We deliver meals on campuses and along city pavements, and short trips now cost us a courier each.
We need a small self-driving sidewalk delivery robot on wheels that takes an order to the customer alone.

1. Volume: 200 a year. A mid-priced product: cost matters, but street reliability comes first.
2. Load: 15 kg of food, including a flat pizza box of 305 x 305 x 45 mm with 170 mm of room for bags below it. Food stays warm for 20 minutes.
3. Speed 6 km/h; 10 km on a charge. Laden, it climbs a 15 % slope and holds there without power.
4. Laden, it stops from 6 km/h within 1 m on the level, and sees kerbs, drops and feet in time. Bystanders can stop it.
5. It turns round within a 3 m path and crosses 20 mm lips without grounding.
6. At most 650 mm long, 550 mm wide anywhere, and 650 mm high when shut, without any marker. At most 24 kg empty, for lifting into a van.
7. The food compartment opens and shuts by itself and presses on a hand with no more than 75 N. Locked, it resists a 200 N pull at its edge. Staff can open it when the power is dead.
8. A light at least 1.25 m above the ground, a sponsor's banner of at least 180 cm2, and a way to show messages to people in front.
9. Rain, sun, wind of 15 m/s, 0 to 35 °C.
10. Laden, it touches a post at 0.4 m/s without damage.
11. Staff change the battery in two minutes without unloading food. Passers-by can't take it.
12. We build small outdoor robots. Our mould budget covers only pieces under 400 mm, and a small team assembles by hand.

# The design

## What the pavement asks of each wheel

I allow 20 kg empty. With 15 kg of food that is 35 kg, or 343 N: 86 N a wheel on four wheels.

- Slope of 15 %: 343 x 0.148 = 51 N. At a tyre radius of 80 mm that is 4.1 N m, or 1.02 N m for each of four wheels.
- Lip of 20 mm: a wheel that climbs with no push from the others needs 86 N x 53 mm = 4.6 N m.
- Speed: 6 km/h is 199 rpm on a 160 mm tyre.

## Choices that fix the layout

| Question | Taken | Rejected, and why |
|---|---|---|
| Driven wheels | Four | Two would need 2.04 N m each on the slope, against 1.5 rated |
| Turning | Steered front wheels | Skid steering drags the tyres sideways, 175 mm from the middle. At a friction of 0.7 a tyre grips with 60 N, and turning on the spot takes 41 N of that as drive: 3.3 N m, twice the rating |
| Motor | Inboard, 27:1 reducer | A direct hub motor needs a brake of 1.02 N m; on the motor shaft 0.04 is enough |
| Springing | Two arms a wheel | With rigid axles one wheel can hang free on uneven ground, and its drive and brake are lost |
| Cabin wall | Sheet bent round and welded | It is too long for our moulds; vacuum forming wants draft, and the sides stand upright |
| Battery | Drawer across the chassis | Inside the cabin, under the bin, it could only be reached by unloading |

## From motor to tyre

The motor gives 0.07 N m at 4 A; x 27 is 1.9 N m, and I count on 1.5 after losses. The peak is 5 N m. A spring-applied brake of 0.06 N m on the motor shaft gives 1.6 N m at the wheel, and sets whenever power goes.

The stub axle runs in two 6801 bearings with their centres 19 mm apart. The tyre's middle plane lies between them, so its weight does not overhang. A 10 mm hexagon drives the hub, and one M6 screw holds it. Two pressed-in rings keep the solid tyre on its rim.

## Steering without moving the motors

The motors stay square to the chassis. A cardan joint on each kingpin's axis carries the drive to the turning wheel. One servo moves both knuckles through a lever and two track rods. At 22° of servo the inner wheel turns 21.5° and the outer 17.8°, which puts the turning centre about 0.99 m from the robot's middle. The outer front tyre then sweeps about 1.25 m, a circle of 2.5 m.

The kingpins stand 36 mm inboard of the tyre's middle, so one wheel at peak drive pulls with 62 N x 36 mm = 2.2 N m. Turning held wheels should take about 5.2 N m, slightly over the servo's rated 5, so the drivers roll the front wheels as they steer. A saver gives way at 8 N m.

The rear uses the same knuckles and joints, locked by a toe plate. That spends two joints to save a second set of parts.

## Keeping four tyres down and the belly up

Equal arms, 98 mm long and 62 mm apart, keep the wheels upright. They allow 5 mm down and 15 mm up. One wheel on a 20 mm lip asks each corner for a quarter of that, 5 mm.

The spring is 34 N/mm, and the damper's leverage is 0.49, so the wheel rate is 8 N/mm. The payload adds 37 N a wheel and lowers the robot by about 5 mm, from some 2 mm above its drawn height to 3 mm below. The belly is 36 mm up as drawn and 20.7 mm with all wheels at full bump; turned-up skids lead it over edges.

Two 3 mm plates, 114 mm apart, and four 8 mm bulkheads form a narrow spine between the arms. At each end five rubber buffers pass a knock through a post to the bulkhead.

## A square hole for a square box

The tub's mouth is 318 mm inside. At the four corner supports a sharp-cornered box of 307 mm still fits. There is 51 mm above them, and 197 mm from the box down to the tub's floor. The load passes through floor foam and a shelf to four standoffs on the deck. The walls have 8 mm of foam. The tub lifts out for washing, and four screws free the shelf under it, for access to boards and fuses.

## A lid that opens by itself and lets go of a hand

A self-locking worm motor turns two cranks, whose rods push the lid to 70°; cords stop it at 72°. A clutch slips at 1.5 N m. I estimate 19 N on a finger at the front edge and 55 N at 150 mm from the hinge. Nearer the hinge the linkage could reach 200 N, so a switching edge round both rear corners reverses the lid at 15 N. Between the corners a hand on the tub's rear edge would take 55 x 150 / 61 = 135 N, so a third switching edge, 300 mm long, runs along it and trips at 15 N too. The lid comes down there at 25 mm/s at most, so 0.1 s until it reverses means 2.5 mm of squeeze. The edge's plug sits on a moulded tongue and leaves its socket in the rim as the tub lifts out.

Wind of 15 m/s from behind puts 135 Pa x 0.16 m2 x 0.23 m = 5 N m on the open lid. The clutch holds about 2.3 there, so a hinge damper that brakes only the closing, still to be sized, must keep the lid from slamming.

A claw passes through a wire striker. A 200 N pull at the edge is 200 x 454 / 411 = 221 N there. The claw, 4.5 x 3 mm, bears on both sides of a 9 mm slot: 221 x 9 / 4 / 6.75 = 74 MPa. A key in the rear wall pulls a cord that frees the claw without power.

## Seeing, being seen, staying dry

The inner pair of front rangefinders looks 15° down from 240 mm and meets the ground at 0.9 m. The stereo camera sees it from about 0.5 m on. A 9 inch display shows messages. A glass-fibre mast carries lamps, pennants and the banner, and bends away from knocks.

The pack holds 14.8 V x 27 Ah = 400 Wh. Motor and servo leads plug into sealed sockets in the deck; the battery's cores pass glands. The lid's leads have a slack loop under the rim. An 80 mm fan moves an estimated 19 m3/h, which carries off 40 W with a rise of about 6 K.

## What 200 a year pays for

| Pieces | Material | Process, and what it asks |
|---|---|---|
| Deck, belly, battery bay | Aluminium 5052 | Laser cut, most of them bent; one thickness a piece |
| Bulkheads | Aluminium 6061 | Laser cut plate; one shape serves all four places |
| Arms, uprights | 6061, 7075 | Milled in two set-ups; cross holes in a jig |
| Knuckles, hubs, rims, motor cans | 6061 | Turned; round about one axis |
| Levers, toe plates | Stainless 304 | Laser cut; flat |
| Cabin shell | ABS, 3 mm | Bent hot, welded at the back, painted |
| Protector, tub; lid | ABS; PC | Vacuum formed; draft and round corners |
| Rim frame | ABS | Routed from one side |
| Bezel, camera band, sensor strip | PC-ABS | Moulded; all under 400 mm |
| Pod, fins, lid cover | ASA | Moulded; draft |
| Lid and latch brackets, camera cases, mast socket | PA12 | Sintered; no tool |
| Bumpers | PC-ABS, 5 mm | Sheet bent hot, slot routed |

Motors, reducers, brakes, dampers, cardan joints, tyres, servos and most electronics are bought; the power and control boards are our own.

## Built outward from the deck

Bulkheads, corners, steering, battery bay, bumpers and belly plate go onto the deck, then the wheels. Drivers and boards follow, then the protector and the cabin with its face. The rim brings lid drive and latch; shelf and tub drop through it. Lid, rear panel, mast and battery come last. Three screws free a motor from its reducer.

## Check against the brief

| Need | Verdict |
|---|---|
| 200 a year, mould limit | Met for injection moulds: the widest moulding is about 350 mm. Missed for vacuum forming: lid and protector need forms over 400 mm. Does the buyer's budget bear two, about 450 and 510 mm long? |
| Middle price | Not costed; to be added up from suppliers' prices before release |
| 15 kg | To be tested |
| Box, room below | Met as drawn: 307 mm square, 51 mm high; 197 mm below. The 2 mm to spare across the box must be checked against the forming tolerance |
| Warm for 20 minutes | To be tested |
| 6 km/h | Met at 14.8 V: 230 rpm is 6.9 km/h. Near 12 V it could fall to 5.6, to be worked out from the motor's curve |
| 10 km | To be tested: about 130 Wh for electronics and 60 Wh for driving, of 400 |
| 15 % slope | Met: 1.5 N m to climb and 1.6 to hold, against 1.02 |
| Stop in 1 m | To be tested: 80 N on 35 kg takes 0.61 m once the brakes bite, and the delay adds to it |
| Seeing kerbs and feet | To be tested |
| Bystander's stop | Met: switch at the rear |
| Turn in 3 m | Met: 2.5 m |
| 20 mm lips | Clearance met at laden ride height: 36 - 3 = 33 mm. At full bump 20.7 mm leaves 0.7 for tyre squash and wear: measure both, and shorten the bump travel if they take more; the climb to be tested |
| Size | Met: 551 long, about 500 wide over the pennants with the wheels turned, about 571 high with the lid shut |
| 24 kg | Met on the 20 kg estimate; to be weighed |
| 75 N on a hand | To be tested, in wind too: 55 N at 150 mm from the hinge; nearer, it relies on the three switching edges |
| 200 N pull | Claw met: 74 MPa, where 304 yields at 205; striker, lid and bonds to be tested |
| Opening without power | Travel met: the key pulls 12 mm and the claw needs 10; the effort through the cord's bends to be tested |
| Light, banner, messages | Met: top at 1,398 mm; 217 cm2; display |
| Rain, heat, wind | Wind missed with the lid open; the rest to be tested |
| Sun | Not shown: the unpainted ABS, PC and PC-ABS need UV-stable grades |
| Touch at 0.4 m/s | To be tested: 2.8 J, against an estimated 4.4 J in the buffers. The front bumper spans about 290 mm of the 422 over the tyres; a post beside it meets a tyre, so work out that load on arms and steering, or widen the bumper |
| Battery change | Lock met: coded bolt; time to be tested |

Weak spots that stay open: a crash at 6 km/h carries 49 J, far beyond the buffers. That would hurt a person, so the controller must slow near people until the robot can always stop short of them, which isn't programmed yet; crowds will cost it time. The kingpin offset sends kerb knocks into the steering, and the 8 N m saver has yet to prove itself against them. At full bump and full lock the front tyres clear their arches by only about 1.6 mm, to be gauged on the first build; if they rub, the arches must go higher.

The model below has no hinge damper yet. Next:

1. Size the hinge damper for the 2.7 N m of wind that the clutch leaves and for the lid's own weight, draw it in and measure the force on a hand, in wind too; release waits for this.
2. Set speeds from stops measured laden, on the level and down a 15 % slope; release waits for this too.
3. Get the buyer's answer on the forms; only their tooling waits.

design.py (build123d, millimetres) builds the pieces and their assembly, and ends with product, the parts list, where each made piece names the folder of its shop programs. Its other words: bodies: what moves as one, the first standing still; joins: how the copies of a body hold; joints: a tree, each at 0 in the pose drawn; stops: copies that meet at the end of a range; loops: pins that close a linkage; couples: gears, screws, belts and cables; rolls: how it runs on the floor; springs: their two ends; cables: drawn only; order: each copy with the way it comes from, and how far; show: about six seconds of the product at work; along: threaded on before the wire is fixed; slings: cloth or cord fast to two bodies; bends: pressed aside as the other moves; carries: the load of its use; yearly: how many are made in a year; spec: the ratings, loads, sizes and flows of such a product; drives: what moves each axis; tools: tool points with their payload. Part 1 of 6:

FILE: design.py
"""4.0 sidewalk delivery robot: x to its left, y to its rear, z up, the origin on the floor between the axles."""

import math
from collections import defaultdict
from contextlib import contextmanager
from functools import cache

from build123d import *


# Wheels
TYRE_D, TYRE_W, TRACK, WHEELBASE = 160, 50, 372, 350
AXLE_Z = TYRE_D / 2
TREAD_PITCHES, TREAD_DEPTH, TYRE_BORE = 22, 2, 85  # the bore is stretched over the rim
RIM_D, RIM_BORE, RIM_W, RIM_WEB = 88, 80, 34, 5
RIM_WINDOW_R, RIM_WINDOW_W, RIM_WINDOW_ARC = 32.5, 11, 56
RING_D, RING_BORE, RING_T, RING_SPIGOT = 100, 76, 3, 6
HUB_D, HUB_L, HUB_FLANGE_D, HUB_FLANGE_T, HUB_BOLT_R, HUB_RECESS_D = 37, 24, 55, 6, 23, 22
HUB_CUP_D, HUB_FLOOR, HUB_HEX = 29, 8, 10
HUB_WASHER, HUB_THREAD_L = (17, 6.4, 3), 14  # DIN 6340, hardened: it bridges the hexagon with the 7.5 kN of an M6, which keep the hub seated to 23 N m
PRESS, RING_PRESS = 0.07, 0.1  # interference in the motor can and in the rim
SEAT, JOURNAL = 0.015, 0.005  # interference of the wheel bearings in aluminium, and of all bearings on their shafts
MOTOR_SEAT = 0.01  # play of a motor bearing's outer ring, so that no press acts through its balls

# Suspension: two equal arms a wheel
ARM_IN, ARM_OUT, ARM_RISE = 22, 120, 31
ARM_L = ARM_OUT - ARM_IN
ARM_T, ARM_END_R, FORK_GAP, FORK_EAR = 10, 4, 32, 8
BARREL_W = FORK_GAP - 2.4  # leaves room for two bush flanges and 0.4 of play
ARM_HALF = FORK_GAP / 2 + FORK_EAR
PIN_D, BUSH_D, BUSH_L, BUSH_FLANGE_D = 5, 7, 5, 11
DROOP, BUMP = 3, 9  # degrees of the arms: 5 down and 15 up at the wheel
ARM_SLOT, ARM_SLOT_W = (6.5, 79), 19  # the motor's tail dips into it at full bump
DAMPER_TOP, DAMPER_FOOT = (29, 48), (78, -ARM_RISE)  # across and above the axle
DAMPER_L = math.dist(DAMPER_TOP, DAMPER_FOOT)
STUD_D, STUD_L, STUD_FOOT_D, STUD_FOOT, STUD_BORE = 8, 10, 11, 7, 5.2  # under each eye of a damper
DAMPER_Y = -(ARM_HALF + STUD_FOOT + STUD_L / 2)
SPRING_D, SPRING_WIRE, SPRING_COILS, SPRING_SEAT, SPRING_L, SPRING_FREE = 18, 3, 7, 19, 56, 59  # 34 N/mm: the full load leaves a wheel 12 of travel
SPRING_GUIDE_D, BUMP_RUBBER = 11.6, (11, 21)  # the rubber takes the last 9 of that travel
UPRIGHT_X, UPRIGHT_WEB, UPRIGHT_BOSS_R, UPRIGHT_EAR_IN, UPRIGHT_EAR_OUT = 130, 5, 6, 20.7, 25.3

# Steering and stub axles
KINGPIN_X, KINGPIN_SEAT, STEER, STEER_STOP = 150, 19.5, 22, 24  # degrees of the servo: in use, and at the stops
THRUST_Z = UPRIGHT_EAR_IN - 1  # the upper bush's flange carries the weight, with stub axle and reducer in line
KNUCKLE_D, KNUCKLE_BELL_D, KNUCKLE_BACK, KNUCKLE_SHOULDER, KNUCKLE_NOSE_D, KNUCKLE_NOSE = 40, 24, 7, 20, 27, 43
BELL_MOUTH, BOOT_D, BOOT_BORE, BOOT_HALF, BOOT_CUFF = (30, 5), 19.6, 15.5, 14, 4  # the bell flares, to clear the cardan joint's boot at full lock
WHEEL_BEARING = (12, 21, 5, 14.9)  # 6801-2RS: bore, outside, width, inner ring
BEARING_IN, BEARING_OUT = 19, 38  # from the kingpin
LEVER_T, LEVER_SCREW_X = 3, 13
LEVER_Z = THRUST_Z - LEVER_T
TOE_TINE, TOE_ROOT, TOE_R = 12, 4, 3  # the toe plate: a tine's width, the fork's room behind the upright's web, and the radius of its roots and corners
STEER_BALL, SERVO_BALL, SERVO_Y = (143, 38), 9, 72
BALL_D, BALL_W, ROD_END_L, ROD_END_NECK = 9.5, 8, 28, 16
JAM_NUT, JAM_ROOM, TOMMY_D = (4, 7, 2), 4, 3  # ISO 4035; each end of a track rod screws 2 in or out, which is 6 degrees of toe in all
TRACK_ROD_D, TRACK_ROD_L = 8, STEER_BALL[0] - SERVO_BALL - 2 * (ROD_END_NECK + JAM_ROOM)
CARDAN_D, CARDAN_L, CARDAN_BLOCK, SHAFT_D, SHAFT_FLAT = 16, 34, 8, 8, 3  # DIN 808 size 16, bored to 8; the flat lies 3 from the axis
CARDAN_HALF, CARDAN_PLAY = 18, 0.5  # from the kingpin to the shoulder of each shaft; the end play of each yoke, which slides on its shaft
SERVO_CASE, SERVO_OFFSET, SERVO_EAR_T, SERVO_STANDOFF = (65, 30, 44), 16.5, 3.5, 35  # large servo case
SERVO_EARS = [(x - SERVO_OFFSET, y) for x in (-37, 37) for y in (-8.5, 8.5)]
SAVER_D, SERVO_HORN, SERVO_HORN_PITCH, BALL_POST = 24, 30.3, 16, 12

# Wheel motors
REDUCER_D, REDUCER_L, REDUCER_PILOT, REDUCER_BOLT_R, RATIO = 32, 30, 17, 13, 27
FLANGE_D, FLANGE_L, FLANGE_PILOT, FLANGE_BOLT_R, FLANGE_GRIP, FLANGE_SPIGOT, FLANGE_THREAD_L = 34, 10, 16, 10.5, 7, 6, 5.5
CAN_D, CAN_L, CAN_BORE, STATOR_D, STATOR_L, STATOR_BORE, END_TURNS, ROTOR_L, SPIGOT = 33, 42, 28.5, 30, 26, 15.6, 3, 20, 4
CAN_RING, RING_GROOVE, RING_AT, CAN_SCREW_AT = (28, 1), (28.4, 1.3), 1.25, 4  # O-ring, squeezed by a fifth; its groove; both it and the screws from the can's end
CAP_D, CAP_COLLAR, CAP_BOSS_D, ENCODER_T, LEAD_HOLE_D, LEAD_HOLE_Z, STATOR_Z = 29, 2, 13, 3, 6, 7.5, 9
BRAKE_D, BRAKE_L, BRAKE_Z, BRAKE_SCREWS, BRAKE_WIRES = 26, 14, 1, [(0, -10.5), (0, 10.5)], (7.5, 7.5)
CAP_L = BRAKE_L + ENCODER_T - BRAKE_Z
MOTOR_BEARING, PRELOAD_GAP, WAVE_FREE = (4, 9, 4, 5.6), 0.6, 0.8  # 684-ZZ; its wave washer, fitted and free
ROTOR_SEAT_D, ROTOR_Z, ROTOR_TAIL, ROTOR_NOSE, ROTOR_FLAT, ROTOR_FLAT_L = 5.5, 14, 24.5, 23, 1.5, 5.5
ROTOR_SPAN = CAN_L - FLANGE_SPIGOT - ROTOR_Z
FLANGE_X = UPRIGHT_X - REDUCER_L
CAN_X = FLANGE_X - FLANGE_L - CAN_L

# Chassis
PLATE_T, BELLY_Z, DECK_Z = 3, 39, 153
FRAME_H = DECK_Z - BELLY_Z
BELLY_HALF, BELLY_WAIST, SPINE_HALF, SKID_Y, SKID_L, SKID_ANGLE = 131, 86, 36, 215, 42, 36
BULKHEAD_SCREW_X = 11
POST_W, POST_T, POST_SCREW_Z = 30, 15, (95, 135)
REAR_POST_T, REAR_POST_Z = 30, 62  # keeps the rear bumper 5 beyond panel, lens and switches when its buffers are squeezed
BUMPER_Y, BUMPER_T, BUMPER_Z, BUMPER_H, BUMPER_SLOT = 268, 5, 128, 61, 30
BUMPER_FLAT, BUMPER_WINGS, BUMPER_SWEEP, BUMPER_TAB, BUMPER_SHELF_Z, BUMPER_SCREWS = 70, (66, 42), 12, 67, 83, [(-7, 73), (7, 73)]
BUMPER_STOP_L, BUMPER_STOP_Z = 30, 148  # carries the buffer behind the upper bar
BUFFER_D, BUFFER_L, BUFFER_STUD, BUFFER_X = 15, 15, 10, (-60, -24, 24, 60)  # they give 8, and take a knock of 4.4 J
BEAM_Z, BEAM_T, BEAM_HALF, BEAM_SCREW_X = 105, 10, 68, 8  # behind the lower bar
BAY_HALF_X, BAY_HALF_Y, BAY_T, BAY_FLANGE, BAY_LIP = 118, 65, 2, 19, 11
BAY_WALL_SCREWS, BAY_END_SCREWS = (-80, 80), (-40, 40)
TRAY_X, TRAY_HALF, TRAY_H, TRAY_T, PACK_X = (-BAY_HALF_X, 96), 62.2, 90, 1.5, -14
PLUG_AT, PLUG_PITCH, LOCK_AT = (-22, 105), 32, (25, 80)  # y and z on the bay's end
HANDLE_D, HANDLE_HALF, HANDLE_Z, HANDLE_BEND, HANDLE_DROP, HANDLE_ANGLE, HANDLE_STAND = 6, 40, 117, 9, 42, 56, 13
FOOT_D, FOOT_FLANGE, FOOT_L, DOOR_CORNER = 15, (22, 3), 8, 17

# Electrics on the deck
DRIVER_Y, DRIVER_SIZE, DRIVER_SCREWS = 140, (96, 52, 22), [(x, y) for x in (-43, 43) for y in (-20, 20)]
BOARD_T, BOARD_LIFT, BOARD_MARGIN = 1.6, 7, 5
POWER_BOARD, POWER_AT, CONTROL_BOARD, CONTROL_AT = (90, 116), (32, 0), (70, 116), (-56, 0)
FUSE_AT, FUSE_PEG_D = (36, -1), 2.4
POWER_SOCKETS = {
    "battery": (36, -22), "front driver": (6, -50), "rear driver": (6, 50), "computer": (-26, 19), "stop": (-24, 51), "control": (-39, 0),
    "main switch": (-12, 8), "charger": (-14, 19), "brakes": (-12, 52), "fan": (-40, 40),
}
CONTROL_SOCKETS = {
    "power": (29, 0), "front driver": (-12, -52), "steering": (10, -52), "rear driver": (-12, 52), "lid motor": (10, 52), "lamps": (29, -32), "rear": (29, 32),
    "computer": (-29, -43), "latch": (-29, -32), "left sensor": (-29, -21), "right sensor": (-29, -10), "rangefinders": (-29, 12), "mast": (-29, 24), "lid": (-29, 36),
    "pinch strips": (-29, 0.5),
}
MOTOR_SOCKETS, SERVO_SOCKET, BATTERY_GLANDS = [(x, y) for x in (-72, 72) for y in (-116, 116)], (44, -97), [(88, -33), (88, -11)]
DECK_SOCKET_D, DECK_SOCKET_IN, DECK_SOCKET_OUT, LEAD_PLUG_D, LEAD_PLUG_L = 16, 10, 3, 14, 30  # M16 x 1.5 in the deck, M14 x 1 for the plug
DRAINS, DRAIN_D = [(x, y) for x in (-90, 90) for y in (-162, 162)], 8
GLAND_D, GLAND_BORE, GLAND_L = 12, 6.5, 22  # M12 x 1.5
STACKS, STACK_BORE, STACK_WALL, STACK_TOP, STACK_LEAN = [(-69.5, -148), (69.5, -148)], 28, 1.8, 325, 9  # the cooling air's two ways out
STACK_FOOT, STACK_SCREWS, GRILLE_PITCH, HOSE_D = (36, 3), [(-15, 15), (15, 15)], 5, 6
SHELF_Z, SHELF_T, SHELF_W, SHELF_R, SHELF_POSTS = 216, 2, 290, 24, [(x, y) for x in (-88, 88) for y in (-90, 138)]

# Cabin
CABIN_W, CABIN_FRONT, CABIN_REAR, CABIN_R, REAR_R, WALL = 366, -249, 258, 98, 82, 3
WAIST_Z, CABIN_TOP, FRONT_LEAN, REAR_LEAN = 196, 470, 7.7, 3.4
SKIRT, SKIRT_Z, SKIRT_R, SKIRT_CORNER = (-99, -77, 78, 122), 168, 34, 14
SEAM, BOND = 0.4, 0.2  # an open seam, and one that sealant fills
GASKET_T, GASKET_FIT = 0.8, 0.65  # flat rubber, free and squeezed
RIM_GASKET_T, RIM_GASKET_FIT, RIM_GASKET_W = 1.5, 1, 6  # foam between the cabin's edge and the rim frame
PROTECTOR_Z, PROTECTOR_R, PROTECTOR_T, PROTECTOR_WINDOW = DECK_Z + PLATE_T, 42, 2.2, (196, 340)
ARCH_TOP, ARCH_FOOT, ARCH_Y = 187, 140, (-112, 104)
RAIL_T, RAIL_L, RAIL_X, RAIL_KNEE, RAIL_TOP, RAIL_SCREW_X, RAIL_SCREWS = 2, 196, 102, 132, 245, 113, (-90, 90)
LUG_SIZE, RIM_SCREW_X, RIM_SCREWS, FRONT_SCREWS = (14, 24, 14), 170.5, (-62, 100, 146), [(-50, -197), (50, -197)]
SIDE_CAMERA_AT, SIDE_CASE, SIDE_CASE_SKEW, SIDE_CASE_SCREW = (-101, 423), (60, 56), 12, (26, 21)
SIDE_BOSS_D, SIDE_SPIGOT_D = 36, 32
REAR_Z, REAR_PANEL, REAR_OPENING, REAR_RISE = 392, (188, 134), (154, 102), 16
REAR_SCREWS = [(x, y) for x in (-75, -25, 25, 75) for y in (-60, 60)] + [(-87, 0), (87, 0)]
REAR_GASKET_T, REAR_GASKET_FIT, REAR_SPACER_D = 3, 2, 6.5  # foam, free and squeezed: 40 kPa on 9000 mm2 are 36 N a screw
REAR_CAMERA, REAR_RANGE, REAR_SWITCH, REAR_SPEAKER, REAR_LAMP_Y, TAIL_LAMP = (0, 6), (-52, 6), (24, 6), (54, 6), 38, (120, 10, 3)
MAIN_SWITCH, CHARGE_SOCKET, TAMPER_Y, TAMPER_SWITCH, REAR_DIP = (-45, -32), (45, -32), -55, (23, 6, 6), 20  # the rear beam meets the ground at 1.1 m
FAN_Z, FAN_SIZE, FAN_BORE, FAN_PITCH, FAN_HOOD = 262, (80, 80, 25), 76, 71.5, (96, 96, 12)  # the 80 mm fan's standard face
RELEASE_LOCK, RELEASE_LOCK_D, RELEASE_LOCK_L = (76, 262), 19, 28  # x and z in the rear wall

# Face, as x and z seen from the front
FACE_TOP_HALF, FACE_LOW_HALF, FACE_FOOT, FACE_CORNER, STRIP_TOP, FACE_LAP, FACE_BACK = 170, 162, 213, 42, 265, 7, 5.5
BAND_HALF, BAND_Z, BAND_H, BAND_T = 158, 422.5, 59, 3
BAND_SCREWS = [(-38, 445), (46, 444), (-141, 442), (141, 442), (-140, 403), (140, 403), (1, 402)]
STEREO_AT, STEREO_WINDOW, STEREO_DEPTH, STEREO_PITCH = (-43, 420), (82, 38), 13, 28
STEREO_DIP, STEREO_TAB = 12, 19.5  # below level: a view of 58 degrees takes in the ground from 0.49 m on
FRONT_CAMERAS, KEYHOLE_D, KEYHOLE_TAIL = [(23, 421), (-139, 423), (139, 423)], 38, (70, 17)
PORT_RISE, RING_DASHES = 2.5, 8  # the rim round the middle camera, and the dashes round the outer two
SCREEN_Z, SCREEN, SCREEN_DEPTH, SCREEN_VIEW, PANE_T = 328.5, (208, 122), 5.5, (200, 104), 2
PANE_SCREWS = [(x, y) for x in (-86, 86) for y in (-56, 56)]
DISPLAY, DISPLAY_DEPTH, BRACKET_T = (211, 126.5, 6), 11, 1.5
BRACKET_SCREW, BRACKET_EAR = (96, 68), 6
BRACKET_SCREWS, COMPUTER_SCREWS = [(sx * BRACKET_SCREW[0], sy * BRACKET_SCREW[1]) for sx in (-1, 1) for sy in (-1, 1)], [(x, y) for x in (-43, 43) for y in (-29, 29)]
LAMP_AT, LAMP_AIM, LAMP_D, LAMP_SEAT_D, LAMP_FLARE, LAMP_PITCH = (131, -199, 305), (0.2, -1, -0.2), 20, 25, 23, 28
RANGE_AT, RANGE_WINDOW, RANGE_DEPTH, RANGE_PITCH = [(0, 240, 0), (-66, 240, 0), (66, 240, 0), (-121, 236, -12), (121, 236, 12)], (38, 20), 12, 29
RANGE_DIPS, RANGE_NOSE, RANGE_SINK = (0, 15, 15, 10, 10), 6.5, 3.8  # below level: the inner pair meets the ground at 0.9 m, the outer pair at 1.3 m
STRIP_SCREWS = [(s * x, z) for s in (-1, 1) for x, z in ((32, 238), (32, 252), (93, 226), (139, 255))]
LENS_D, LENS_L, CAMERA_DEPTH, CAMERA_PITCH = 14, 10.5, 8, 21  # over the holder of an M12 lens
DRAFT, RIB_T, HEAD_SINK = 1.5, 2.5, 1.4  # of the mouldings
PILOT_22, PILOT_29 = 1.8, 2.3  # for screws of 2.2 and 2.9 that cut their own thread

# Rim frame and bin
RIM_TOP, RIM_LIP, RIM_LIP_W, RIM_HALF, RIM_FRONT, RIM_REAR = 481, 3, 4, 182.5, -211.5, 242
BIN_Y, BIN_W, BIN_R, BIN_DRAFT, BIN_T, BIN_FLANGE = 24, 322, 10, 3, 2.1, 6  # a square box of 307 reaches the pizza supports
BIN_PLAY, FOAM_T, WALL_FOAM_T, FOAM_TOP, FOAM_GAP, FOAM_TONGUE = 0.5, 10, 8, 452, 1.2, 100
BIN_FLOOR, BIN_TOP = SHELF_Z + SHELF_T + FOAM_T, RIM_TOP + RIM_LIP + BIN_PLAY
FOAM_FOOT = BIN_FLOOR + 1
PIZZA_Z, PIZZA_H, PIZZA_LEG, PIZZA_SCREW, PIZZA_SEAT = 420, 14, 54, 42, 3.5  # 51 of room under the lid's cover
LID_SENSORS, LID_SENSOR_D, PLUG_HOLE_D = [(-101, -174), (101, -174)], 16, 10  # the hole passes a plug of three poles
LID_GLANDS, LID_GLAND_D, LID_LEAD_D = [(-128, 204), (128, 204)], 9, 5
COLLAR_TOP, COLLAR_WALL = RIM_TOP + RIM_LIP, 3  # every opening in the rim frame stands as high as its lip, above the wet land
ROD_SLOT_Y, ROD_SLOT, ROD_COLLAR, WIPER_SLIT = 214.75, (7, 33.5), (12, 37.5), 0.6

# Lid
LID_Z, LID_TOP, LID_HALF, LID_FRONT, LID_REAR, LID_DRAFT, LID_SHOULDER, LID_T = 482, 511.5, 181, -208, 241, 12, 41, 2.5
LID_UNDER, LID_OPEN, LID_STOP = LID_TOP - LID_T, 70, 72
STAY_D, STAY_EYE, STAY_EYE_L, STAY_HOLE, STAY_END = 3, (90, 176, 497), 14, (98, 202), (8, 6)  # two cords beside the lid's leads
SEAL_T, SEAL_W, SEAL_INSET, SEAL_DEPTH, GROMMET_D = 5, 7, 3.5, 2.4, 8  # the foam fills its groove, its middle so far inside the lid's edge
PINCH_Y, PINCH_LEAD, PINCH_LEAD_D = 96, (133.5, 219), 8  # behind this line the seal is a switching edge; the hole for its lead
TUB_EDGE_L, TUB_EDGE_Y = 300, BIN_Y + BIN_W / 2 + BIN_FLANGE - SEAL_W / 2  # a third switching edge, on the tub's rear flange
TUB_PLUG, TUB_PLUG_D, TUB_SOCKET_D, TUB_SOCKET_L = (-30, 201.5), 8, 11, 18
HINGE, HINGE_X, LEAF_L, LEAF_W, LEAF_T, HINGE_PIN_D, LEAF_SCREW = (246, 477.6), 84, 36, 22, 2, 4, (10, 15)
CURL_R, CURL = HINGE_PIN_D / 2 + 0.1, 270
LEAF_BACK, HINGE_SEAT, STRIKER_PAD, STRIKER_SLOT = CURL_R + LEAF_T, (LEAF_L + 7, 2 * LEAF_W + 3, 3.5), (62, 28), (24, 9)
LEAF_TOP = HINGE[1] + LEAF_BACK
COVER_HALF, COVER_Y, COVER_NOTCH, COVER_Z, COVER_WALL = 66, (55, 179), (36, 135), 478, 2
ROD_X, ROD_T, ROD_PIN, CRANK_AXIS, CRANK_R, CRANK_HUB_R, CRANK_REST, CRANK_T = 56, 5, (208, 492), (217, 425), 18, 10, 60, 8
CRANK_PIN = (CRANK_AXIS[0] - CRANK_R * math.cos(math.radians(CRANK_REST)), CRANK_AXIS[1] - CRANK_R * math.sin(math.radians(CRANK_REST)))
ROD_L = math.dist(ROD_PIN, CRANK_PIN)
ROD_EYE_R, ROD_FORK, ROD_KEEPER, ROD_LUG = 6, 7, 3.6, 10
ROD_W, ROD_BOW = 6, 5.5  # bowed forward, so that its slot and collar end before the seal
WORM_BOX, WORM_SCREWS, WORM_BRACKET_T, WORM_HANGERS = (58, 40, 33), [(x, y) for x in (-35, 13) for y in (-15, 15)], 4, [(0, 206), (0, 228)]
STRIKER_Y, STRIKER_WIRE, STRIKER_HALF, STRIKER_Z, STRIKER_PLATE, STRIKER_PLATE_Z, STRIKER_SCREW = -165, 3, 7, 463, (46, 22, 2), 487.5, 17
CLAW_R, CLAW_T, CLAW_Z, CLAW_SCREWS, CLAW_OPEN, LATCH_EARS = 24, 3, 466.5, [(0, -4.5), (0, 4.5)], 50, (-19.2, 8.6)
CLAW_ARM, RELEASE_R, RELEASE_FROM, RELEASE_SLOT, RELEASE_GUIDE = 215, 11.5, 200, 3, (-6.5, 13.5)  # the release cord: its slot in the claw, and y and z of its guide
DRIP_CUP, DRIP_WALL, DRIP_SPOUT, LATCH_BASE = (30, 20), 1.8, 8, 7  # under the striker's slot

# Roof pod
POD_W, POD_Y, POD_LOW, POD_NOSE, POD_CREASE, POD_TOP, POD_WALL = 61, (-11, 179), 533, (67, 553), 106, 569, 2.5
POD_DRAFT = 1
POD_COVERS, POD_COVER_SIZE, POD_COVER_T, POD_COVER_SCREW = [(26, POD_LOW), (141, POD_TOP)], (52, 64), 1.5, (21, 27)
POD_SEAT, POD_HATCH = 2, (34, 56)
POD_SCREWS = [(s * POD_COVER_SCREW[0], y + POD_COVER_SCREW[1]) for s in (-1, 1) for y, _ in POD_COVERS]  # from below
POD_LAMP_Y, POD_BUTTON, BIN_CAMERA_Y, LID_LEAD = 85, (155, 546), 10, (0, 150)
MODEM, MODEM_Y = (30, 46, 8), 112
FIN_X, FIN_Y, FIN_W, FIN_HUMP, FIN_SCREWS = 53, (-3, 150), 36, 24, [(9.5, 30), (-5.5, 118)]
FIN_WALL, LEFT_BLADE, RIGHT_BLADE = 2, (11, 9), (29, 12)  # widths at foot and top
FIN_BLADE, FIN_CREST, FIN_RIDGE_R = [(2, 144), (8, 136)], (88, 50), 260  # its ends at foot and top; y and height of its crest

# Mast
MAST_AT, MAST_D, MAST_WALL, MAST_Z = (-192, 132), 8, 1.5, (415, 1280)
SOCKET_W, SOCKET_T, SOCKET_Z, SOCKET_NECK, SOCKET_SCREWS, SOCKET_CLAMP_Z, SOCKET_LEAD_Z = 42, 20, (398, 457), 473, [(y, z) for y in (-13, 13) for z in (410, 446)], 442, 412
SOCKET_FRONT_SCREWS, SOCKET_HEAD_SINK = [(-10, 422), (10, 422)], 3
COLLAR_Z, COLLAR_L, COLLAR_D, COLLAR_NECK_D = 1230, 57, 23, 15
HEAD_H, HEAD_D, HEAD_WING, HEAD_WING_T, HEAD_VEE, LIGHT_BAR, LIGHT_BAR_Z = 111, 22, 33, 11, 53, (9, 82), 54
PRINT_PLAY = 0.3  # in the sockets of sintered pieces
PENNANT_T, PENNANT_ROOT, PENNANT = 1, 20, [(0, 5), (13, 5), (63, 38), (76, 103), (0, 107)]
BANNER_Z, BANNER_W, BANNER_T, BANNER_R, TIES = (921, 1203), 78, 1, 26, (932, 1061, 1189)

# ISO metric coarse threads
PITCH = {2: 0.4, 3: 0.5, 4: 0.7, 5: 0.8, 6: 1}
CLEAR = {2: 2.4, 3: 3.4, 4: 4.5, 5: 5.5, 6: 6.6}
CLINCH_HOLE = {3: 4.2, 4: 5.4, 5: 6.4}

UP, DOWN = (Align.CENTER, Align.CENTER, Align.MIN), (Align.CENTER, Align.CENTER, Align.MAX)
X, Y, Z = Vector(1, 0, 0), Vector(0, 1, 0), Vector(0, 0, 1)


def sin(degrees):
    return math.sin(math.radians(degrees))


def cos(degrees):
    return math.cos(math.radians(degrees))


def tan(degrees):
    return math.tan(math.radians(degrees))


def spot(at, axis=Z, across=None):
    """A place at a point, with its z along the axis and its x across."""
    axis = Vector(axis).normalized()
    across = Vector(across) if across is not None else (Z if abs(axis.X) > 0.9 else X)
    return Plane(at, x_dir=(across - axis * across.dot(axis)).normalized(), z_dir=axis).location


def bolt_circle(r, count, start=0):
    return [(r * cos(start + k * 360 / count), r * sin(start + k * 360 / count)) for k in range(count)]


def corner_holes(size):
    return [(sx * (size[0] / 2 - BOARD_MARGIN), sy * (size[1] / 2 - BOARD_MARGIN)) for sx in (-1, 1) for sy in (-1, 1)]


# Features, used inside a BuildPart


def drill(places, d, depth):
    with Locations(*places):
        Cylinder(d / 2, depth, align=DOWN, mode=Mode.SUBTRACT)


def tap(places, d, depth):
    """A blind thread, with its core hole two pitches deeper."""
    drill(places, d, depth)
    drill(places, d - PITCH[d], depth + 2 * PITCH[d] + 0.5)


def insert_holes(places, depth=7):
    """For a heat-set insert M3 x 4, with room for the screw's tip."""
    drill(places, 4, 4)
    drill(places, 3.2, depth)


def countersink(places, d, depth):
    """For an ISO 10642 head."""
    drill(places, CLEAR[d], depth)
    with Locations(*places):
        Cone(CLEAR[d] / 2, 1.12 * d, 1.12 * d - CLEAR[d] / 2, align=DOWN, mode=Mode.SUBTRACT)


def boss(places, d, height, align=UP, mode=Mode.ADD):
    with Locations(*places):
        Cylinder(d / 2, height, align=align, mode=mode)


def block(place, size, r, align=UP, mode=Mode.ADD, draft=0):
    """A box with its upright edges rounded, standing on or hanging from the place; with draft it narrows away from there."""
    foot = (place if isinstance(place, Location) else Pos(*place)) * Rot(0 if align == UP else 180, 0, 0)
    grow = size[2] * tan(max(-draft, 0))
    w, h = size[0] + 2 * grow, size[1] + 2 * grow
    with BuildSketch(foot * Pos(0, 0, size[2]) * Rot(180, 0, 0) if grow else foot, mode=Mode.PRIVATE) as outline:
        if 2 * r < min(size[:2]):
            RectangleRounded(w, h, r + grow)
        elif w == h:
            Circle(w / 2)
        else:
            SlotOverall(max(w, h), min(w, h), rotation=0 if w > h else 90)
    extrude(outline.sketch, amount=size[2], taper=abs(draft), mode=mode)


def cored_pilots(places, depth):
    """Upward into a moulded boss, for screws of 2.9."""
    for place in places:
        block(place, (PILOT_29 + 0.1, PILOT_29 + 0.1, depth), PILOT_29, mode=Mode.SUBTRACT, draft=0.6)


def lead_in(part, size, *rims):
    """Chamfers the round edges about z that are given as (diameter, z)."""
    chamfer([e for e in part.edges().filter_by(GeomType.CIRCLE) for d, z in rims if abs(2 * e.radius - d) < 0.01 and (e.arc_center - Vector(0, 0, z)).length < 0.01], size)


def fold(edge, width, t, r, angle):
    """A bend in sheet, from the middle of an edge whose y points out of the sheet and whose z through it; gives the plane on which the flange goes on."""
    edge = Plane(edge)
    axis = Axis(edge.origin + edge.z_dir * (t + r if angle > 0 else -r), edge.x_dir if angle > 0 else -edge.x_dir)
    section = Face.make_rect(width, t, Plane(edge.origin + edge.z_dir * t / 2, x_dir=edge.x_dir, z_dir=edge.y_dir))
    revolve(section, axis, abs(angle))
    return Plane(axis.position + (edge.origin - axis.position).rotate(Axis((0, 0, 0), axis.direction), abs(angle)), x_dir=edge.x_dir, z_dir=edge.z_dir.rotate(Axis((0, 0, 0), axis.direction), abs(angle)))


def flange(plane, width, length, t, r=3):
    """A plain flange with rounded corners, on the plane that fold() gives."""
    with BuildSketch(plane, mode=Mode.PRIVATE) as outline:
        Rectangle(width, length, align=(Align.CENTER, Align.MIN))
        if r:
            fillet(outline.vertices().group_by(Axis.Y)[-1], r)
    extrude(outline.sketch, amount=t)


def plan(half, front, rear, z, grow=0):
    """The outline that cabin, rim and lid share, rounder in front than behind."""
    with BuildSketch(Plane.XY.offset(z), mode=Mode.PRIVATE) as outline:
        with Locations((0, (front + rear) / 2)):
            Rectangle(2 * (half + grow), rear - front + 2 * grow)
        fillet(outline.vertices().group_by(Axis.Y)[0], CABIN_R + grow)
        fillet(outline.vertices().group_by(Axis.Y)[-1], REAR_R + grow)
    return outline.sketch


def mirrored(half):
    """A whole outline from its points at x > 0."""
    return [*half, *[(-x, y) for x, y in reversed(half)]]


# The cabin's skin: four flat walls, of which front and rear lean in, and four round corners


def front_y(z):
    return CABIN_FRONT + (z - WAIST_Z) * tan(FRONT_LEAN)


def rear_y(z):
    return CABIN_REAR - (z - WAIST_Z) * tan(REAR_LEAN)


@cache
def skin(inset=0, low=WAIST_Z - 20, high=CABIN_TOP + 20):
    fore, aft = inset / cos(FRONT_LEAN), inset / cos(REAR_LEAN)
    foot, top = low - 30, high + 30
    with BuildPart() as body:
        with BuildSketch(Plane.YZ):
            Polygon((front_y(foot) + fore, foot), (rear_y(foot) - aft, foot), (rear_y(top) - aft, top), (front_y(top) + fore, top), align=None)
        extrude(amount=CABIN_W / 2 - inset, both=True)
        for end, r in ((0, CABIN_R), (-1, REAR_R)):
            fillet(body.edges().filter_by_position(Axis.Z, foot + 1, top - 1).group_by(Axis.Y)[end], r - inset)
        split(bisect_by=Plane.XY.offset(low), keep=Keep.TOP)
        split(bisect_by=Plane.XY.offset(high), keep=Keep.BOTTOM)
    return body.part


def on_face(x, z, depth=0, turn=0):
    """The place on the face that is seen at x and z from the front, its z pointing out."""
    side = max(abs(x) - (CABIN_W / 2 - CABIN_R), 0) * math.copysign(1, x)
    ahead = math.sqrt(CABIN_R**2 - side**2)
    out = Vector(side, -ahead * cos(FRONT_LEAN), ahead * sin(FRONT_LEAN)).normalized()
    return spot(Vector(x, front_y(z) + (CABIN_R - ahead) / cos(FRONT_LEAN), z) - out * depth, out) * Rot(0, 0, turn)


def on_side(s, y, z, rise=0):
    return spot((s * (CABIN_W / 2 + rise), y, z), s * X, s * Y)


def on_rear(x, z):
    return spot((x, rear_y(z), z), (0, cos(REAR_LEAN), sin(REAR_LEAN)), -X)


def aimed(place, dip):
    """The place, turned to look so many degrees below level."""
    plane = Plane(place)
    level = Vector(plane.z_dir.X, plane.z_dir.Y).normalized()
    return spot(plane.origin, level * cos(dip) - Z * sin(dip), plane.x_dir)


SCREEN_AT, REAR_AT, FAN_AT, RELEASE_AT = on_face(0, SCREEN_Z), on_rear(0, REAR_Z), on_rear(0, FAN_Z), on_rear(*RELEASE_LOCK)
FAN_SCREWS = [(sx * FAN_PITCH / 2, sy * FAN_PITCH / 2) for sx in (-1, 1) for sy in (-1, 1)]
LAMPS = [spot((s * LAMP_AT[0], *LAMP_AT[1:]), (s * LAMP_AIM[0], *LAMP_AIM[1:])) for s in (-1, 1)]
STEREO_SEAT = aimed(on_face(STEREO_AT[0], STEREO_AT[1] + 5, STEREO_DEPTH + 3), STEREO_DIP)


def pair(place, pitch):
    """The two screws of a module, above and below its middle."""
    return [place * Pos(0, s * pitch / 2) for s in (-1, 1)]


def patch(outline, rise, depth):
    """The part of the front that an outline covers, from rise above the skin to depth under it, with edges square to it."""
    with BuildPart() as piece:
        add(skin(-rise))
        extrude(outline.moved(Pos(0, -110, 0)), amount=200, dir=-Y, mode=Mode.INTERSECT)
    return Solid.thicken(Shell([f for f in piece.faces() if f.normal_at().Y < -0.1]), -(rise + depth))


def face_outline(grow=0, top=CABIN_TOP + 10, low=FACE_FOOT):
    """The opening for the face, grown by so much."""
    half = lambda z: FACE_LOW_HALF + (FACE_TOP_HALF - FACE_LOW_HALF) * (z - FACE_FOOT) / (CABIN_TOP - FACE_FOOT) + 0.6 * grow
    with BuildSketch(Plane.XZ) as outline:
        Polygon(*mirrored([(half(low), low - grow), (half(top), top)]), align=None)
        if low == FACE_FOOT:
            fillet(outline.vertices().group_by(Axis.Y)[0], FACE_CORNER + grow)
    return outline.sketch


def skirt_outline(grow=0):
    """The tongue of the side wall that runs down between the wheels."""
    a, b, c, d = SKIRT
    with BuildSketch(Plane.YZ) as outline:
        Polygon((2 * a - b, 2 * WAIST_Z - SKIRT_Z), (b, SKIRT_Z), (c, SKIRT_Z), (2 * d - c, 2 * WAIST_Z - SKIRT_Z), align=None)
        fillet(outline.vertices().group_by(Axis.Y)[0], SKIRT_CORNER)
        if grow:
            offset(amount=grow)
    return outline.sketch


def side_case_screws(s):
    return [on_side(s, SIDE_CAMERA_AT[0] + k * SIDE_CASE_SCREW[0], SIDE_CAMERA_AT[1] + k * SIDE_CASE_SCREW[1]) for k in (-1, 1)]


def make_cabin_shell():
    with BuildPart() as roll:
        with Locations(spot((CABIN_W / 2 - SKIRT_R, 0, WAIST_Z), Y, -X)):
            Cylinder(SKIRT_R, 400)
        extrude(skirt_outline().moved(Pos(CABIN_W / 2 - SKIRT_R + 1, 0, 0)), amount=SKIRT_R, dir=X, mode=Mode.INTERSECT)
        split(bisect_by=Plane.XY.offset(WAIST_Z), keep=Keep.BOTTOM)
    skirt = Solid.thicken(roll.faces().filter_by(GeomType.CYLINDER).sort_by(SortBy.AREA)[-1], -WALL)
    with BuildPart() as shell:
        add(skin(0, WAIST_Z, CABIN_TOP - RIM_GASKET_FIT))
        add(skin(WALL), mode=Mode.SUBTRACT)
        add(patch(face_outline(), 0, WALL + 1), mode=Mode.SUBTRACT)
        add([skirt, skirt.mirror(Plane.YZ)])
        for s in (-1, 1):
            drill([on_side(s, *SIDE_CAMERA_AT)], SIDE_SPIGOT_D + 0.6, WALL)
            drill(side_case_screws(s), 4, WALL + 1)
        drill([on_side(-1, MAST_AT[1] + y, z) for y, z in SOCKET_SCREWS], CLEAR[4], WALL + 1)
        drill([on_side(-1, MAST_AT[1] + y, z) for y, z in SOCKET_FRONT_SCREWS], 4, WALL + 1)
        block(on_side(-1, MAST_AT[1], SOCKET_LEAD_Z - WALL / 2), (PLUG_HOLE_D, PLUG_HOLE_D / sin(45) + WALL, WALL), PLUG_HOLE_D, DOWN, Mode.SUBTRACT)
        block(REAR_AT * Pos(0, 0, 1), (*REAR_OPENING, WALL + 2), 8, DOWN, Mode.SUBTRACT)  # service opening
        drill([REAR_AT * Pos(x, y, 1) for x, y in REAR_SCREWS], 4, WALL + 2)
        drill([FAN_AT * Pos(0, 0, 1)], FAN_BORE, WALL + 2)  # the cooling air's way in
        drill([FAN_AT * Pos(x, y, 1) for x, y in FAN_SCREWS], CLEAR[4], WALL + 2)
        drill([RELEASE_AT * Pos(0, 0, 1)], RELEASE_LOCK_D + 0.3, WALL + 2)
        with Locations(REAR_AT):
            Box(0.1, 2 * CABIN_TOP, 4 * WALL, mode=Mode.SUBTRACT)  # the welded seam
    return shell.part


@cache
def protector_form(inset=0):
    """The black underside, with a flat arch over each wheel."""
    top = PROTECTOR_Z + 2 * PROTECTOR_R
    slope = Vector(ARCH_TOP - PROTECTOR_Z, 0, ARCH_FOOT - CABIN_W / 2 + 1.5).normalized()
    with BuildPart() as form:
        extrude(plan(CABIN_W / 2, CABIN_FRONT, CABIN_REAR, PROTECTOR_Z + inset, -inset), amount=top - PROTECTOR_Z)
        fillet(form.edges().group_by(Axis.Z)[0], PROTECTOR_R - inset)
        for y, way in zip(ARCH_Y, (-1, 1)):
            ramp = (slope + way * Y * 0.6).normalized()
            with BuildPart(mode=Mode.PRIVATE) as arch:
                with Locations(spot(Vector(ARCH_FOOT, y + way * 90, PROTECTOR_Z) - slope * inset, slope, Y)):
                    Box(260, 140, 40, align=UP)
                split(bisect_by=Plane(Vector(ARCH_FOOT, y + way * 14, PROTECTOR_Z) - ramp * inset, z_dir=ramp), keep=Keep.TOP)
            add([arch.part, arch.part.mirror(Plane.YZ)], mode=Mode.SUBTRACT)
    return form.part


def make_protector():
    with BuildPart() as tray:
        add(protector_form())
        add(protector_form(PROTECTOR_T), mode=Mode.SUBTRACT)
        split(bisect_by=Plane.XY.offset(WAIST_Z - BOND), keep=Keep.BOTTOM)
        extrude(skirt_outline(SEAM), amount=CABIN_W, both=True, mode=Mode.SUBTRACT)
        block((0, 0, PROTECTOR_Z), (*PROTECTOR_WINDOW, 2 * PROTECTOR_T), 12, mode=Mode.SUBTRACT)  # the deck closes it
        drill([(s * RAIL_SCREW_X, y, PROTECTOR_Z + PROTECTOR_T) for s in (-1, 1) for y in RAIL_SCREWS], CLEAR[6], PROTECTOR_T)
    return tray.part


def make_cabin_rail():
    """Bonded to the side wall and screwed to the deck"""
    r = 4
    reach = CABIN_W / 2 - WALL - RAIL_KNEE - (r + RAIL_T)
    with BuildPart() as rail:
        flange(Plane((RAIL_KNEE, 0, 0), x_dir=Y, z_dir=Z), RAIL_L, RAIL_KNEE - RAIL_X, RAIL_T)
        drill([(RAIL_SCREW_X, y, RAIL_T) for y in RAIL_SCREWS], CLEAR[5], RAIL_T)
        slope = fold(spot((RAIL_KNEE, 0, 0), Z, -Y), RAIL_L, RAIL_T, r, 45)
        flange(slope, RAIL_L, reach / cos(45), RAIL_T, 0)
        wall = fold(slope.location * Pos(0, reach / cos(45)), RAIL_L, RAIL_T, r, 45)
        flange(wall, RAIL_L, RAIL_TOP - PROTECTOR_Z - PROTECTOR_T - wall.origin.Z, RAIL_T)
    return rail.part


def make_rim_lug():
    """Bonded inside the wall; a screw of the rim frame goes into it"""
    with BuildPart() as lug:
        Box(*LUG_SIZE, align=(Align.MAX, Align.CENTER, Align.MAX))
        fillet(lug.edges().filter_by(Axis.Z).group_by(Axis.X)[0], 6)
        insert_holes([(RIM_SCREW_X - CABIN_W / 2 + WALL, 0, 0)])
    return lug.part


def make_front_lug():
    """Bonded to the back of the bezel beside the latch, about its screw"""
    reach, width, height = LUG_SIZE
    with BuildPart() as lug:
        block((0, -reach / 2, 0), (width, 2 * reach, height), 6, DOWN)
        add(skin(WALL + 0.5).moved(Pos(0, -FRONT_SCREWS[0][1], -CABIN_TOP)), mode=Mode.INTERSECT)
        insert_holes([(0, 0, 0)])
    return lug.part

def make_rim_gasket():
    """Closed-cell foam on the edge of shell and bezel; the lugs stand in its notches and set its squeeze"""
    with BuildPart() as gasket:
        extrude(plan(RIM_HALF, RIM_FRONT, RIM_REAR, 0), amount=RIM_GASKET_T)
        extrude(plan(RIM_HALF, RIM_FRONT, RIM_REAR, 0, -RIM_GASKET_W), amount=RIM_GASKET_T, mode=Mode.SUBTRACT)
        for s in (-1, 1):
            for y in RIM_SCREWS:
                block((s * (CABIN_W / 2 - WALL - RIM_GASKET_W), y, 0), (2 * RIM_GASKET_W, LUG_SIZE[1] + 3, RIM_GASKET_T), 1, mode=Mode.SUBTRACT)
        for x, _ in FRONT_SCREWS:
            block((x, front_y(CABIN_TOP) + WALL + RIM_GASKET_W + 0.3, 0), (LUG_SIZE[1] + 3, 2 * RIM_GASKET_W, RIM_GASKET_T), 1, mode=Mode.SUBTRACT)
        block((0, CRANK_AXIS[0], 0), (WORM_BOX[2] + 4 * WORM_BRACKET_T, WORM_BOX[1] + 2, RIM_GASKET_T), 1, mode=Mode.SUBTRACT)
    return gasket.part


def ahead(place, rise=0, turn=0):
    """The place, turned to the way that the moulds of the face open."""
    return Location(place.position, SCREEN_AT.orientation) * Pos(0, 0, rise) * Rot(0, 0, turn)


STEREO_SCREWS = [(s * STEREO_PITCH, STEREO_TAB) for s in (-1, 1)]
STEREO_AHEAD = on_face(*STEREO_AT)
RANGERS = [on_face(x, z, 0, turn) for x, z, turn in RANGE_AT]
RANGE_SEATS = [aimed(Location(ahead(at, -RANGE_DEPTH).position, at.orientation), dip) * Pos(0, 0, -RANGE_SINK) for at, dip in zip(RANGERS, RANGE_DIPS)]
RANGE_SCREWS = [p for at in RANGE_SEATS for p in pair(at, RANGE_PITCH)]
MODULE_SCREWS = [
    *(p for x, z in FRONT_CAMERAS for p in pair(on_face(x, z, CAMERA_DEPTH), CAMERA_PITCH)),
    *(p for at in LAMPS for p in pair(at * Pos(0, 0, -6), LAMP_PITCH)),
]
TILTED_SCREWS = RANGE_SCREWS + [STEREO_SEAT * Pos(x, y) for x, y in STEREO_SCREWS]


def rib(seat, height, width, run=4.5, turn=0):
    """For one screw, from its seat forward."""
    with BuildPart(mode=Mode.PRIVATE) as post:
        block(ahead(seat * Pos(0, 0, 2), -5, turn), (width + run, width, height + 5), width, draft=-0.5)
        split(bisect_by=Plane(seat))
    return post.part


def range_sleeves():
    """A tunnel behind each window, cut off at the angle at which its rangefinder looks."""
    sleeves = []
    for at, seat, (_, _, turn) in zip(RANGERS, RANGE_SEATS, RANGE_AT):
        with BuildPart(mode=Mode.PRIVATE) as sleeve:
            block(ahead(at, -32, turn), (RANGE_WINDOW[0] + 2 * RIB_T, RANGE_WINDOW[1] + 2 * RIB_T, 40), 3.5 + RIB_T, draft=-DRAFT)
            split(bisect_by=Plane(seat))
        sleeves.append(sleeve.part)
    return sleeves


@cache
def face_wells(wall=0):
    """The hollows for screen, stereo camera and headlamps, or with a wall the cups round them."""
    rise = 2 * (not wall)
    with BuildPart() as wells:
        block(SCREEN_AT * Pos(0, 0, -SCREEN_DEPTH - wall), (SCREEN[0] + 2 * wall, SCREEN[1] + 2 * wall, SCREEN_DEPTH + wall + rise), 8 + wall, draft=-DRAFT)
        with BuildPart():
            block(STEREO_AHEAD * Pos(0, 0, -30), (STEREO_WINDOW[0] - 2 + 2 * wall, STEREO_WINDOW[1] - 2 + 2 * wall, 30 + 1.5 * rise), STEREO_WINDOW[1], draft=-DRAFT)
            split(bisect_by=Plane(STEREO_SEAT).offset(1.5 * rise))
        for at in LAMPS:
            r = LAMP_SEAT_D / 2 + wall * tan(45 - LAMP_FLARE / 2)
            with Locations(at * Pos(0, 0, -wall)):
                Cone(r, r + 50 * tan(LAMP_FLARE), 50, align=UP)
    return wells.part


@cache
def bezel_moulding():
    """Its lip lies behind the shell's edge; screen, cameras, rangefinders and lamps sit on the ribs of its back."""
    ledge = SCREEN_AT * Pos(0, 0, -SCREEN_DEPTH - 1)
    with BuildPart() as back:
        add(face_wells(RIB_T))
        block(ledge, (SCREEN_VIEW[0] + 5, SCREEN_VIEW[1] + 5, DISPLAY_DEPTH - SCREEN_DEPTH - 1), 5.5, DOWN, draft=DRAFT)
        for x, y in PANE_SCREWS:
            block(ledge * Pos(x, y), (5.5, 5.5, DISPLAY_DEPTH - SCREEN_DEPTH - 1), 3, DOWN, draft=DRAFT)
        for x, y in BRACKET_SCREWS:
            block(SCREEN_AT * Pos(x, y), (6.3, 6.3, DISPLAY_DEPTH + DISPLAY[2]), 4, DOWN, draft=0.6)
        add([rib(on_face(x, z, 6.5), 9, 6) for x, z in BAND_SCREWS] + [rib(on_face(x, z, 8.5), 12, 6) for x, z in STRIP_SCREWS] + [rib(at, 34, 4.2) for at in MODULE_SCREWS])
        add(range_sleeves() + [rib(at, 34, 4.4, 3.5, 90) for at in TILTED_SCREWS])  # square to the walls that they join
        add(skin(WALL + 0.5), mode=Mode.INTERSECT)
    inner = [(CABIN_W / 2 - CABIN_R, STRIP_TOP + 2.5), (128, STRIP_TOP + 2.5), (FACE_LOW_HALF - 1, STRIP_TOP + 2.5), (FACE_TOP_HALF - 2.5, CABIN_TOP)]
    with BuildPart() as bezel:
        add(patch(face_outline(FACE_LAP, CABIN_TOP - 8), -WALL, FACE_BACK))
        split(bisect_by=Plane(on_face(0, CABIN_TOP - 9) * Rot(-90 - DRAFT, 0, 0)), keep=Keep.BOTTOM)
        with BuildSketch(Plane(SCREEN_AT)):
            Polygon(*mirrored([tuple(Plane(SCREEN_AT).to_local_coords(on_face(x, z, WALL).position))[:2] for x, z in inner]), align=None)
        extrude(amount=-80, taper=-0.6, mode=Mode.SUBTRACT)
        add(patch(face_outline(-SEAM, low=STRIP_TOP), 0, WALL + 0.5))
        split(bisect_by=Plane.XY.offset(CABIN_TOP - RIM_GASKET_FIT), keep=Keep.BOTTOM)
        add(back.part)
        add(face_wells(), mode=Mode.SUBTRACT)
        add(face_windows(), mode=Mode.SUBTRACT)
    return bezel.part


def face_windows():
    with BuildPart() as windows:
        block(SCREEN_AT * Pos(0, 0, -DISPLAY_DEPTH), (*SCREEN_VIEW, DISPLAY_DEPTH), 3, draft=-DRAFT)
        block(ahead(STEREO_SEAT * Pos(0, 0, 1), -6), (70, 18, 12), 9, draft=-DRAFT)
        for at, (_, _, turn) in zip(RANGERS, RANGE_AT):
            block(ahead(at, -32, turn), (*RANGE_WINDOW, 44), 3.5, draft=-DRAFT)
    return windows.part


def face_holes():
    """What is drilled in the moulding, as place, diameter and depth."""
    over = Rot(180, 0, 0)
    return [
        *((at * Pos(0, 0, 0.5), LAMP_D + 0.5, RIB_T + 1) for at in LAMPS),
        *((on_face(x, z, -1), LENS_D + 0.5, WALL + 3) for x, z in FRONT_CAMERAS),
        *((on_face(x, z, -1), PILOT_22, 10) for x, z in BAND_SCREWS + STRIP_SCREWS),
        *((SCREEN_AT * Pos(x, y, -SCREEN_DEPTH), PILOT_22, DISPLAY_DEPTH - SCREEN_DEPTH + 1) for x, y in PANE_SCREWS),
        *((SCREEN_AT * Pos(x, y, -DISPLAY_DEPTH - DISPLAY[2]) * over, PILOT_29, 9) for x, y in BRACKET_SCREWS),
        *((at * over, PILOT_22, 5) for at in MODULE_SCREWS + TILTED_SCREWS),
    ]


def pins(holes):
    return [Solid.make_cylinder(d / 2, depth, Plane(place).offset(-depth)) for place, d, depth in holes]


def drilled(moulding, holes):
    with BuildPart() as piece:
        add(moulding)
        add(pins(holes), mode=Mode.SUBTRACT)
    return piece.part


def make_face_bezel():
    return drilled(bezel_moulding(), face_holes())


def screw_pockets(screws, rise, pull):
    """Each has its floor square to the screw and its wall along the pull."""
    return [Solid.extrude(Face(Wire.make_circle(3.7, Plane(on_face(x, z, HEAD_SINK - rise)))), 3 * Vector(pull)) for x, z in screws]


def band_moulding():
    with BuildPart() as band:
        block(spot((0, front_y(BAND_Z) + 50, BAND_Z), -Y), (2 * BAND_HALF + 4, BAND_H + 1.5, 70), 11, draft=1)
        add(skin(-BAND_T), mode=Mode.INTERSECT)
        add(skin(), mode=Mode.SUBTRACT)
        with BuildSketch(Plane(on_face(*FRONT_CAMERAS[0], 1.6 - BAND_T))) as groove:
            Circle(KEYHOLE_D / 2)
            with Locations((KEYHOLE_TAIL[0] / 2, 0)):
                RectangleRounded(*KEYHOLE_TAIL, 4)
            fillet(groove.vertices().filter_by_position(Axis.X, KEYHOLE_D / 4, KEYHOLE_D / 2), 10)
            keyhole = groove.sketch_local
            offset(amount=2.5)
            add(keyhole, mode=Mode.SUBTRACT)
        extrude(amount=2, dir=-Y, mode=Mode.SUBTRACT)
        port, r = on_face(*FRONT_CAMERAS[0], -BAND_T), KEYHOLE_D / 2 - 0.5
        with BuildSketch(Plane(port * Rot(90, 0, 0))):
            Polygon((r - 6, 0), (r, 0), (r - 1, PORT_RISE), (r - 2.5, PORT_RISE), align=None)
        revolve(axis=Axis(port.position, Plane(port).z_dir))
        block(port * Pos(0, r - 3), (10, 5, PORT_RISE + 0.8), 2.4, draft=12)  # rain peak over the lens
        block(STEREO_AHEAD * Pos(0, 0, -0.5), (STEREO_WINDOW[0] - 1, STEREO_WINDOW[1] - 1, BAND_T + 1), STEREO_WINDOW[1], mode=Mode.SUBTRACT, draft=-40)
        for x, z in FRONT_CAMERAS[1:]:
            with BuildSketch(Plane(on_face(x, z, 1.5 - BAND_T))):
                Circle(12.5)
                Circle(10.5, mode=Mode.SUBTRACT)
                with PolarLocations(11.5, RING_DASHES):
                    Rectangle(4, 2, mode=Mode.SUBTRACT)
            extrude(amount=3, dir=-Y, mode=Mode.SUBTRACT)
        add(screw_pockets(BAND_SCREWS, BAND_T, -Y), mode=Mode.SUBTRACT)
    return band.part


BAND_HOLES = [(on_face(x, z, -BAND_T), d, BAND_T + 5) for d, places in ((2.6, BAND_SCREWS), (LENS_D + 0.5, FRONT_CAMERAS)) for x, z in places]
STRIP_HOLES = [(on_face(x, z), 2.6, WALL + 2) for x, z in STRIP_SCREWS]


def make_camera_band():
    return drilled(band_moulding(), BAND_HOLES)


def strip_moulding():
    with BuildPart() as strip:
        add(patch(face_outline(-SEAM, STRIP_TOP + 5), 0, WALL))
        split(bisect_by=Plane.XY.offset(STRIP_TOP - 2 * SEAM), keep=Keep.BOTTOM)
        for at, (_, _, turn) in zip(RANGERS, RANGE_AT):
            block(ahead(at, -20, turn), (*RANGE_WINDOW, 32), 4, mode=Mode.SUBTRACT)
        add(screw_pockets(STRIP_SCREWS, 0, Plane(SCREEN_AT).z_dir), mode=Mode.SUBTRACT)
    return strip.part


def make_sensor_strip():
    return drilled(strip_moulding(), STRIP_HOLES)


def make_screen_protector():
    with BuildPart() as pane:
        block((0, 0, 0), (SCREEN[0] - 1, SCREEN[1] - 1, PANE_T), 7.5)
        drill([(x, y, PANE_T) for x, y in PANE_SCREWS], 2.8, PANE_T)
    return pane.part


def make_display_bracket():
    """Holds the display in the bezel and carries the computer"""
    with BuildPart() as plate:
        block((0, 0, 0), (*[2 * (at + BRACKET_EAR) for at in BRACKET_SCREW], BRACKET_T), BRACKET_EAR - 1)
        for s in (-1, 1):
            block((0, s * (DISPLAY[1] / 2 + 10), 0), (2 * (BRACKET_SCREW[0] - BRACKET_EAR), 20, BRACKET_T), 4, mode=Mode.SUBTRACT)
        for x, size in ((0, (64, 70)), (-70, (28, 90)), (70, (28, 90))):
            block((x, 0, 0), (*size, BRACKET_T), 8, mode=Mode.SUBTRACT)
        drill([(x, y, BRACKET_T) for x, y in BRACKET_SCREWS], CLEAR[3], BRACKET_T)
        drill([(x, y, BRACKET_T) for x, y in COMPUTER_SCREWS], CLINCH_HOLE[3], BRACKET_T)
    return plate.part


def make_left_camera_case():
    w, h = SIDE_CASE
    with BuildPart() as case:
        with BuildSketch() as outline:
            Polygon(*[(x * w / 2 + y * SIDE_CASE_SKEW / 2, y * h / 2) for x, y in ((-1, -1), (1, -1), (1, 1), (-1, 1))], align=None)
            corners = outline.vertices().sort_by(Axis.X)
            fillet(corners[1:3], 9)
            fillet([v for v in outline.vertices() if abs(v.X) > w / 2 + 1], 3)
        extrude(amount=WALL)
        fillet(case.edges().group_by(Axis.Z)[-1], 1.2)
        boss([(0, 0, WALL)], SIDE_BOSS_D, 5)
        chamfer(case.edges().group_by(Axis.Z)[-1], 2.5)
        with BuildSketch(Plane.XY.offset(WALL)) as drop:
            Polygon(*mirrored([(SIDE_BOSS_D / 2 - 5, 11), (2, h / 2 - 3)]), align=None)
            fillet(drop.vertices().group_by(Axis.Y)[-1], 2)
        extrude(amount=2)
        block((0, 15, WALL), (9, 16, 6), 4)  # rain peak over the lens, and its brow
        block((0, 10, WALL), (22, 3, 7), 1.5)
        boss([(0, 0, 0)], SIDE_SPIGOT_D, WALL, DOWN)
        drill([(0, 0, 10)], LENS_D + 0.6, 14)
        drill([p * Rot(180, 0, 0) for p in pair(Pos(0, 0, -WALL), CAMERA_PITCH)], PILOT_22, 6)
        screws = [(k * SIDE_CASE_SCREW[0], k * SIDE_CASE_SCREW[1], WALL) for k in (-1, 1)]
        drill(screws, CLEAR[3], WALL)
        drill(screws, 6.2, 1.5)
    return case.part


def make_right_camera_case():
    with BuildPart() as case:
        add(mirror(make_left_camera_case(), Plane.YZ, mode=Mode.PRIVATE))
    return case.part


REAR_RANGER = Pos(*REAR_RANGE, REAR_RISE - RANGE_DEPTH - 1) * Rot(REAR_LEAN + REAR_DIP, 0, 0)


def make_rear_panel():
    """Camera, rangefinder, tail lamp, speaker, stop and main switch and charging socket, on the cover of the service opening"""
    top = Pos(0, 0, REAR_RISE)
    with BuildPart() as panel:
        block((0, 0, 0), (*REAR_PANEL, WALL), 10)
        block((0, 0, 0), (REAR_OPENING[0] + 2, REAR_OPENING[1] + 2, REAR_RISE), 10)
        fillet(panel.edges().group_by(Axis.Z)[-1], 3)
        block((0, 0, 0), (REAR_OPENING[0] - 3, REAR_OPENING[1] - 3, REAR_RISE - 2.5), 7.5, mode=Mode.SUBTRACT)
        block(top * Pos(*REAR_CAMERA), (19, CAMERA_PITCH + 9, CAMERA_DEPTH), 6, DOWN)
        with BuildPart():
            block(top * Pos(*REAR_RANGE), (RANGE_WINDOW[0] + 5, RANGE_PITCH + 9, 2 * RANGE_DEPTH), 6, DOWN)
            split(bisect_by=Plane(REAR_RANGER))
        block(REAR_RANGER, (*RANGE_WINDOW, 2 * RANGE_DEPTH), 4, mode=Mode.SUBTRACT)
        block(top * Pos(0, REAR_LAMP_Y), (TAIL_LAMP[0] + 0.4, TAIL_LAMP[1] + 0.4, 1), 6, DOWN, Mode.SUBTRACT)
        drill([top * Pos(0, REAR_LAMP_Y)], 5, 3)
        drill([top * Pos(*REAR_CAMERA)], LENS_D + 0.6, CAMERA_DEPTH)
        drill([top * Pos(*at) for at in (REAR_SWITCH, MAIN_SWITCH, CHARGE_SOCKET)], 20.2, 3)
        for k in range(-2, 3):
            block(top * Pos(REAR_SPEAKER[0], REAR_SPEAKER[1] + 5 * k), (22 - 3 * abs(k), 2.4, 3), 1.2, DOWN, Mode.SUBTRACT)
        seats = pair(top * Pos(*REAR_CAMERA, -CAMERA_DEPTH), CAMERA_PITCH) + pair(REAR_RANGER, RANGE_PITCH)
        drill([p * Rot(180, 0, 0) for p in seats], PILOT_22, 5.5)
        boss(REAR_SCREWS, REAR_SPACER_D, REAR_GASKET_FIT, DOWN)  # they land on the inserts, and set the gasket's squeeze
        drill([(x, y, WALL) for x, y in REAR_SCREWS], CLEAR[3], WALL + REAR_GASKET_FIT)
    return panel.part
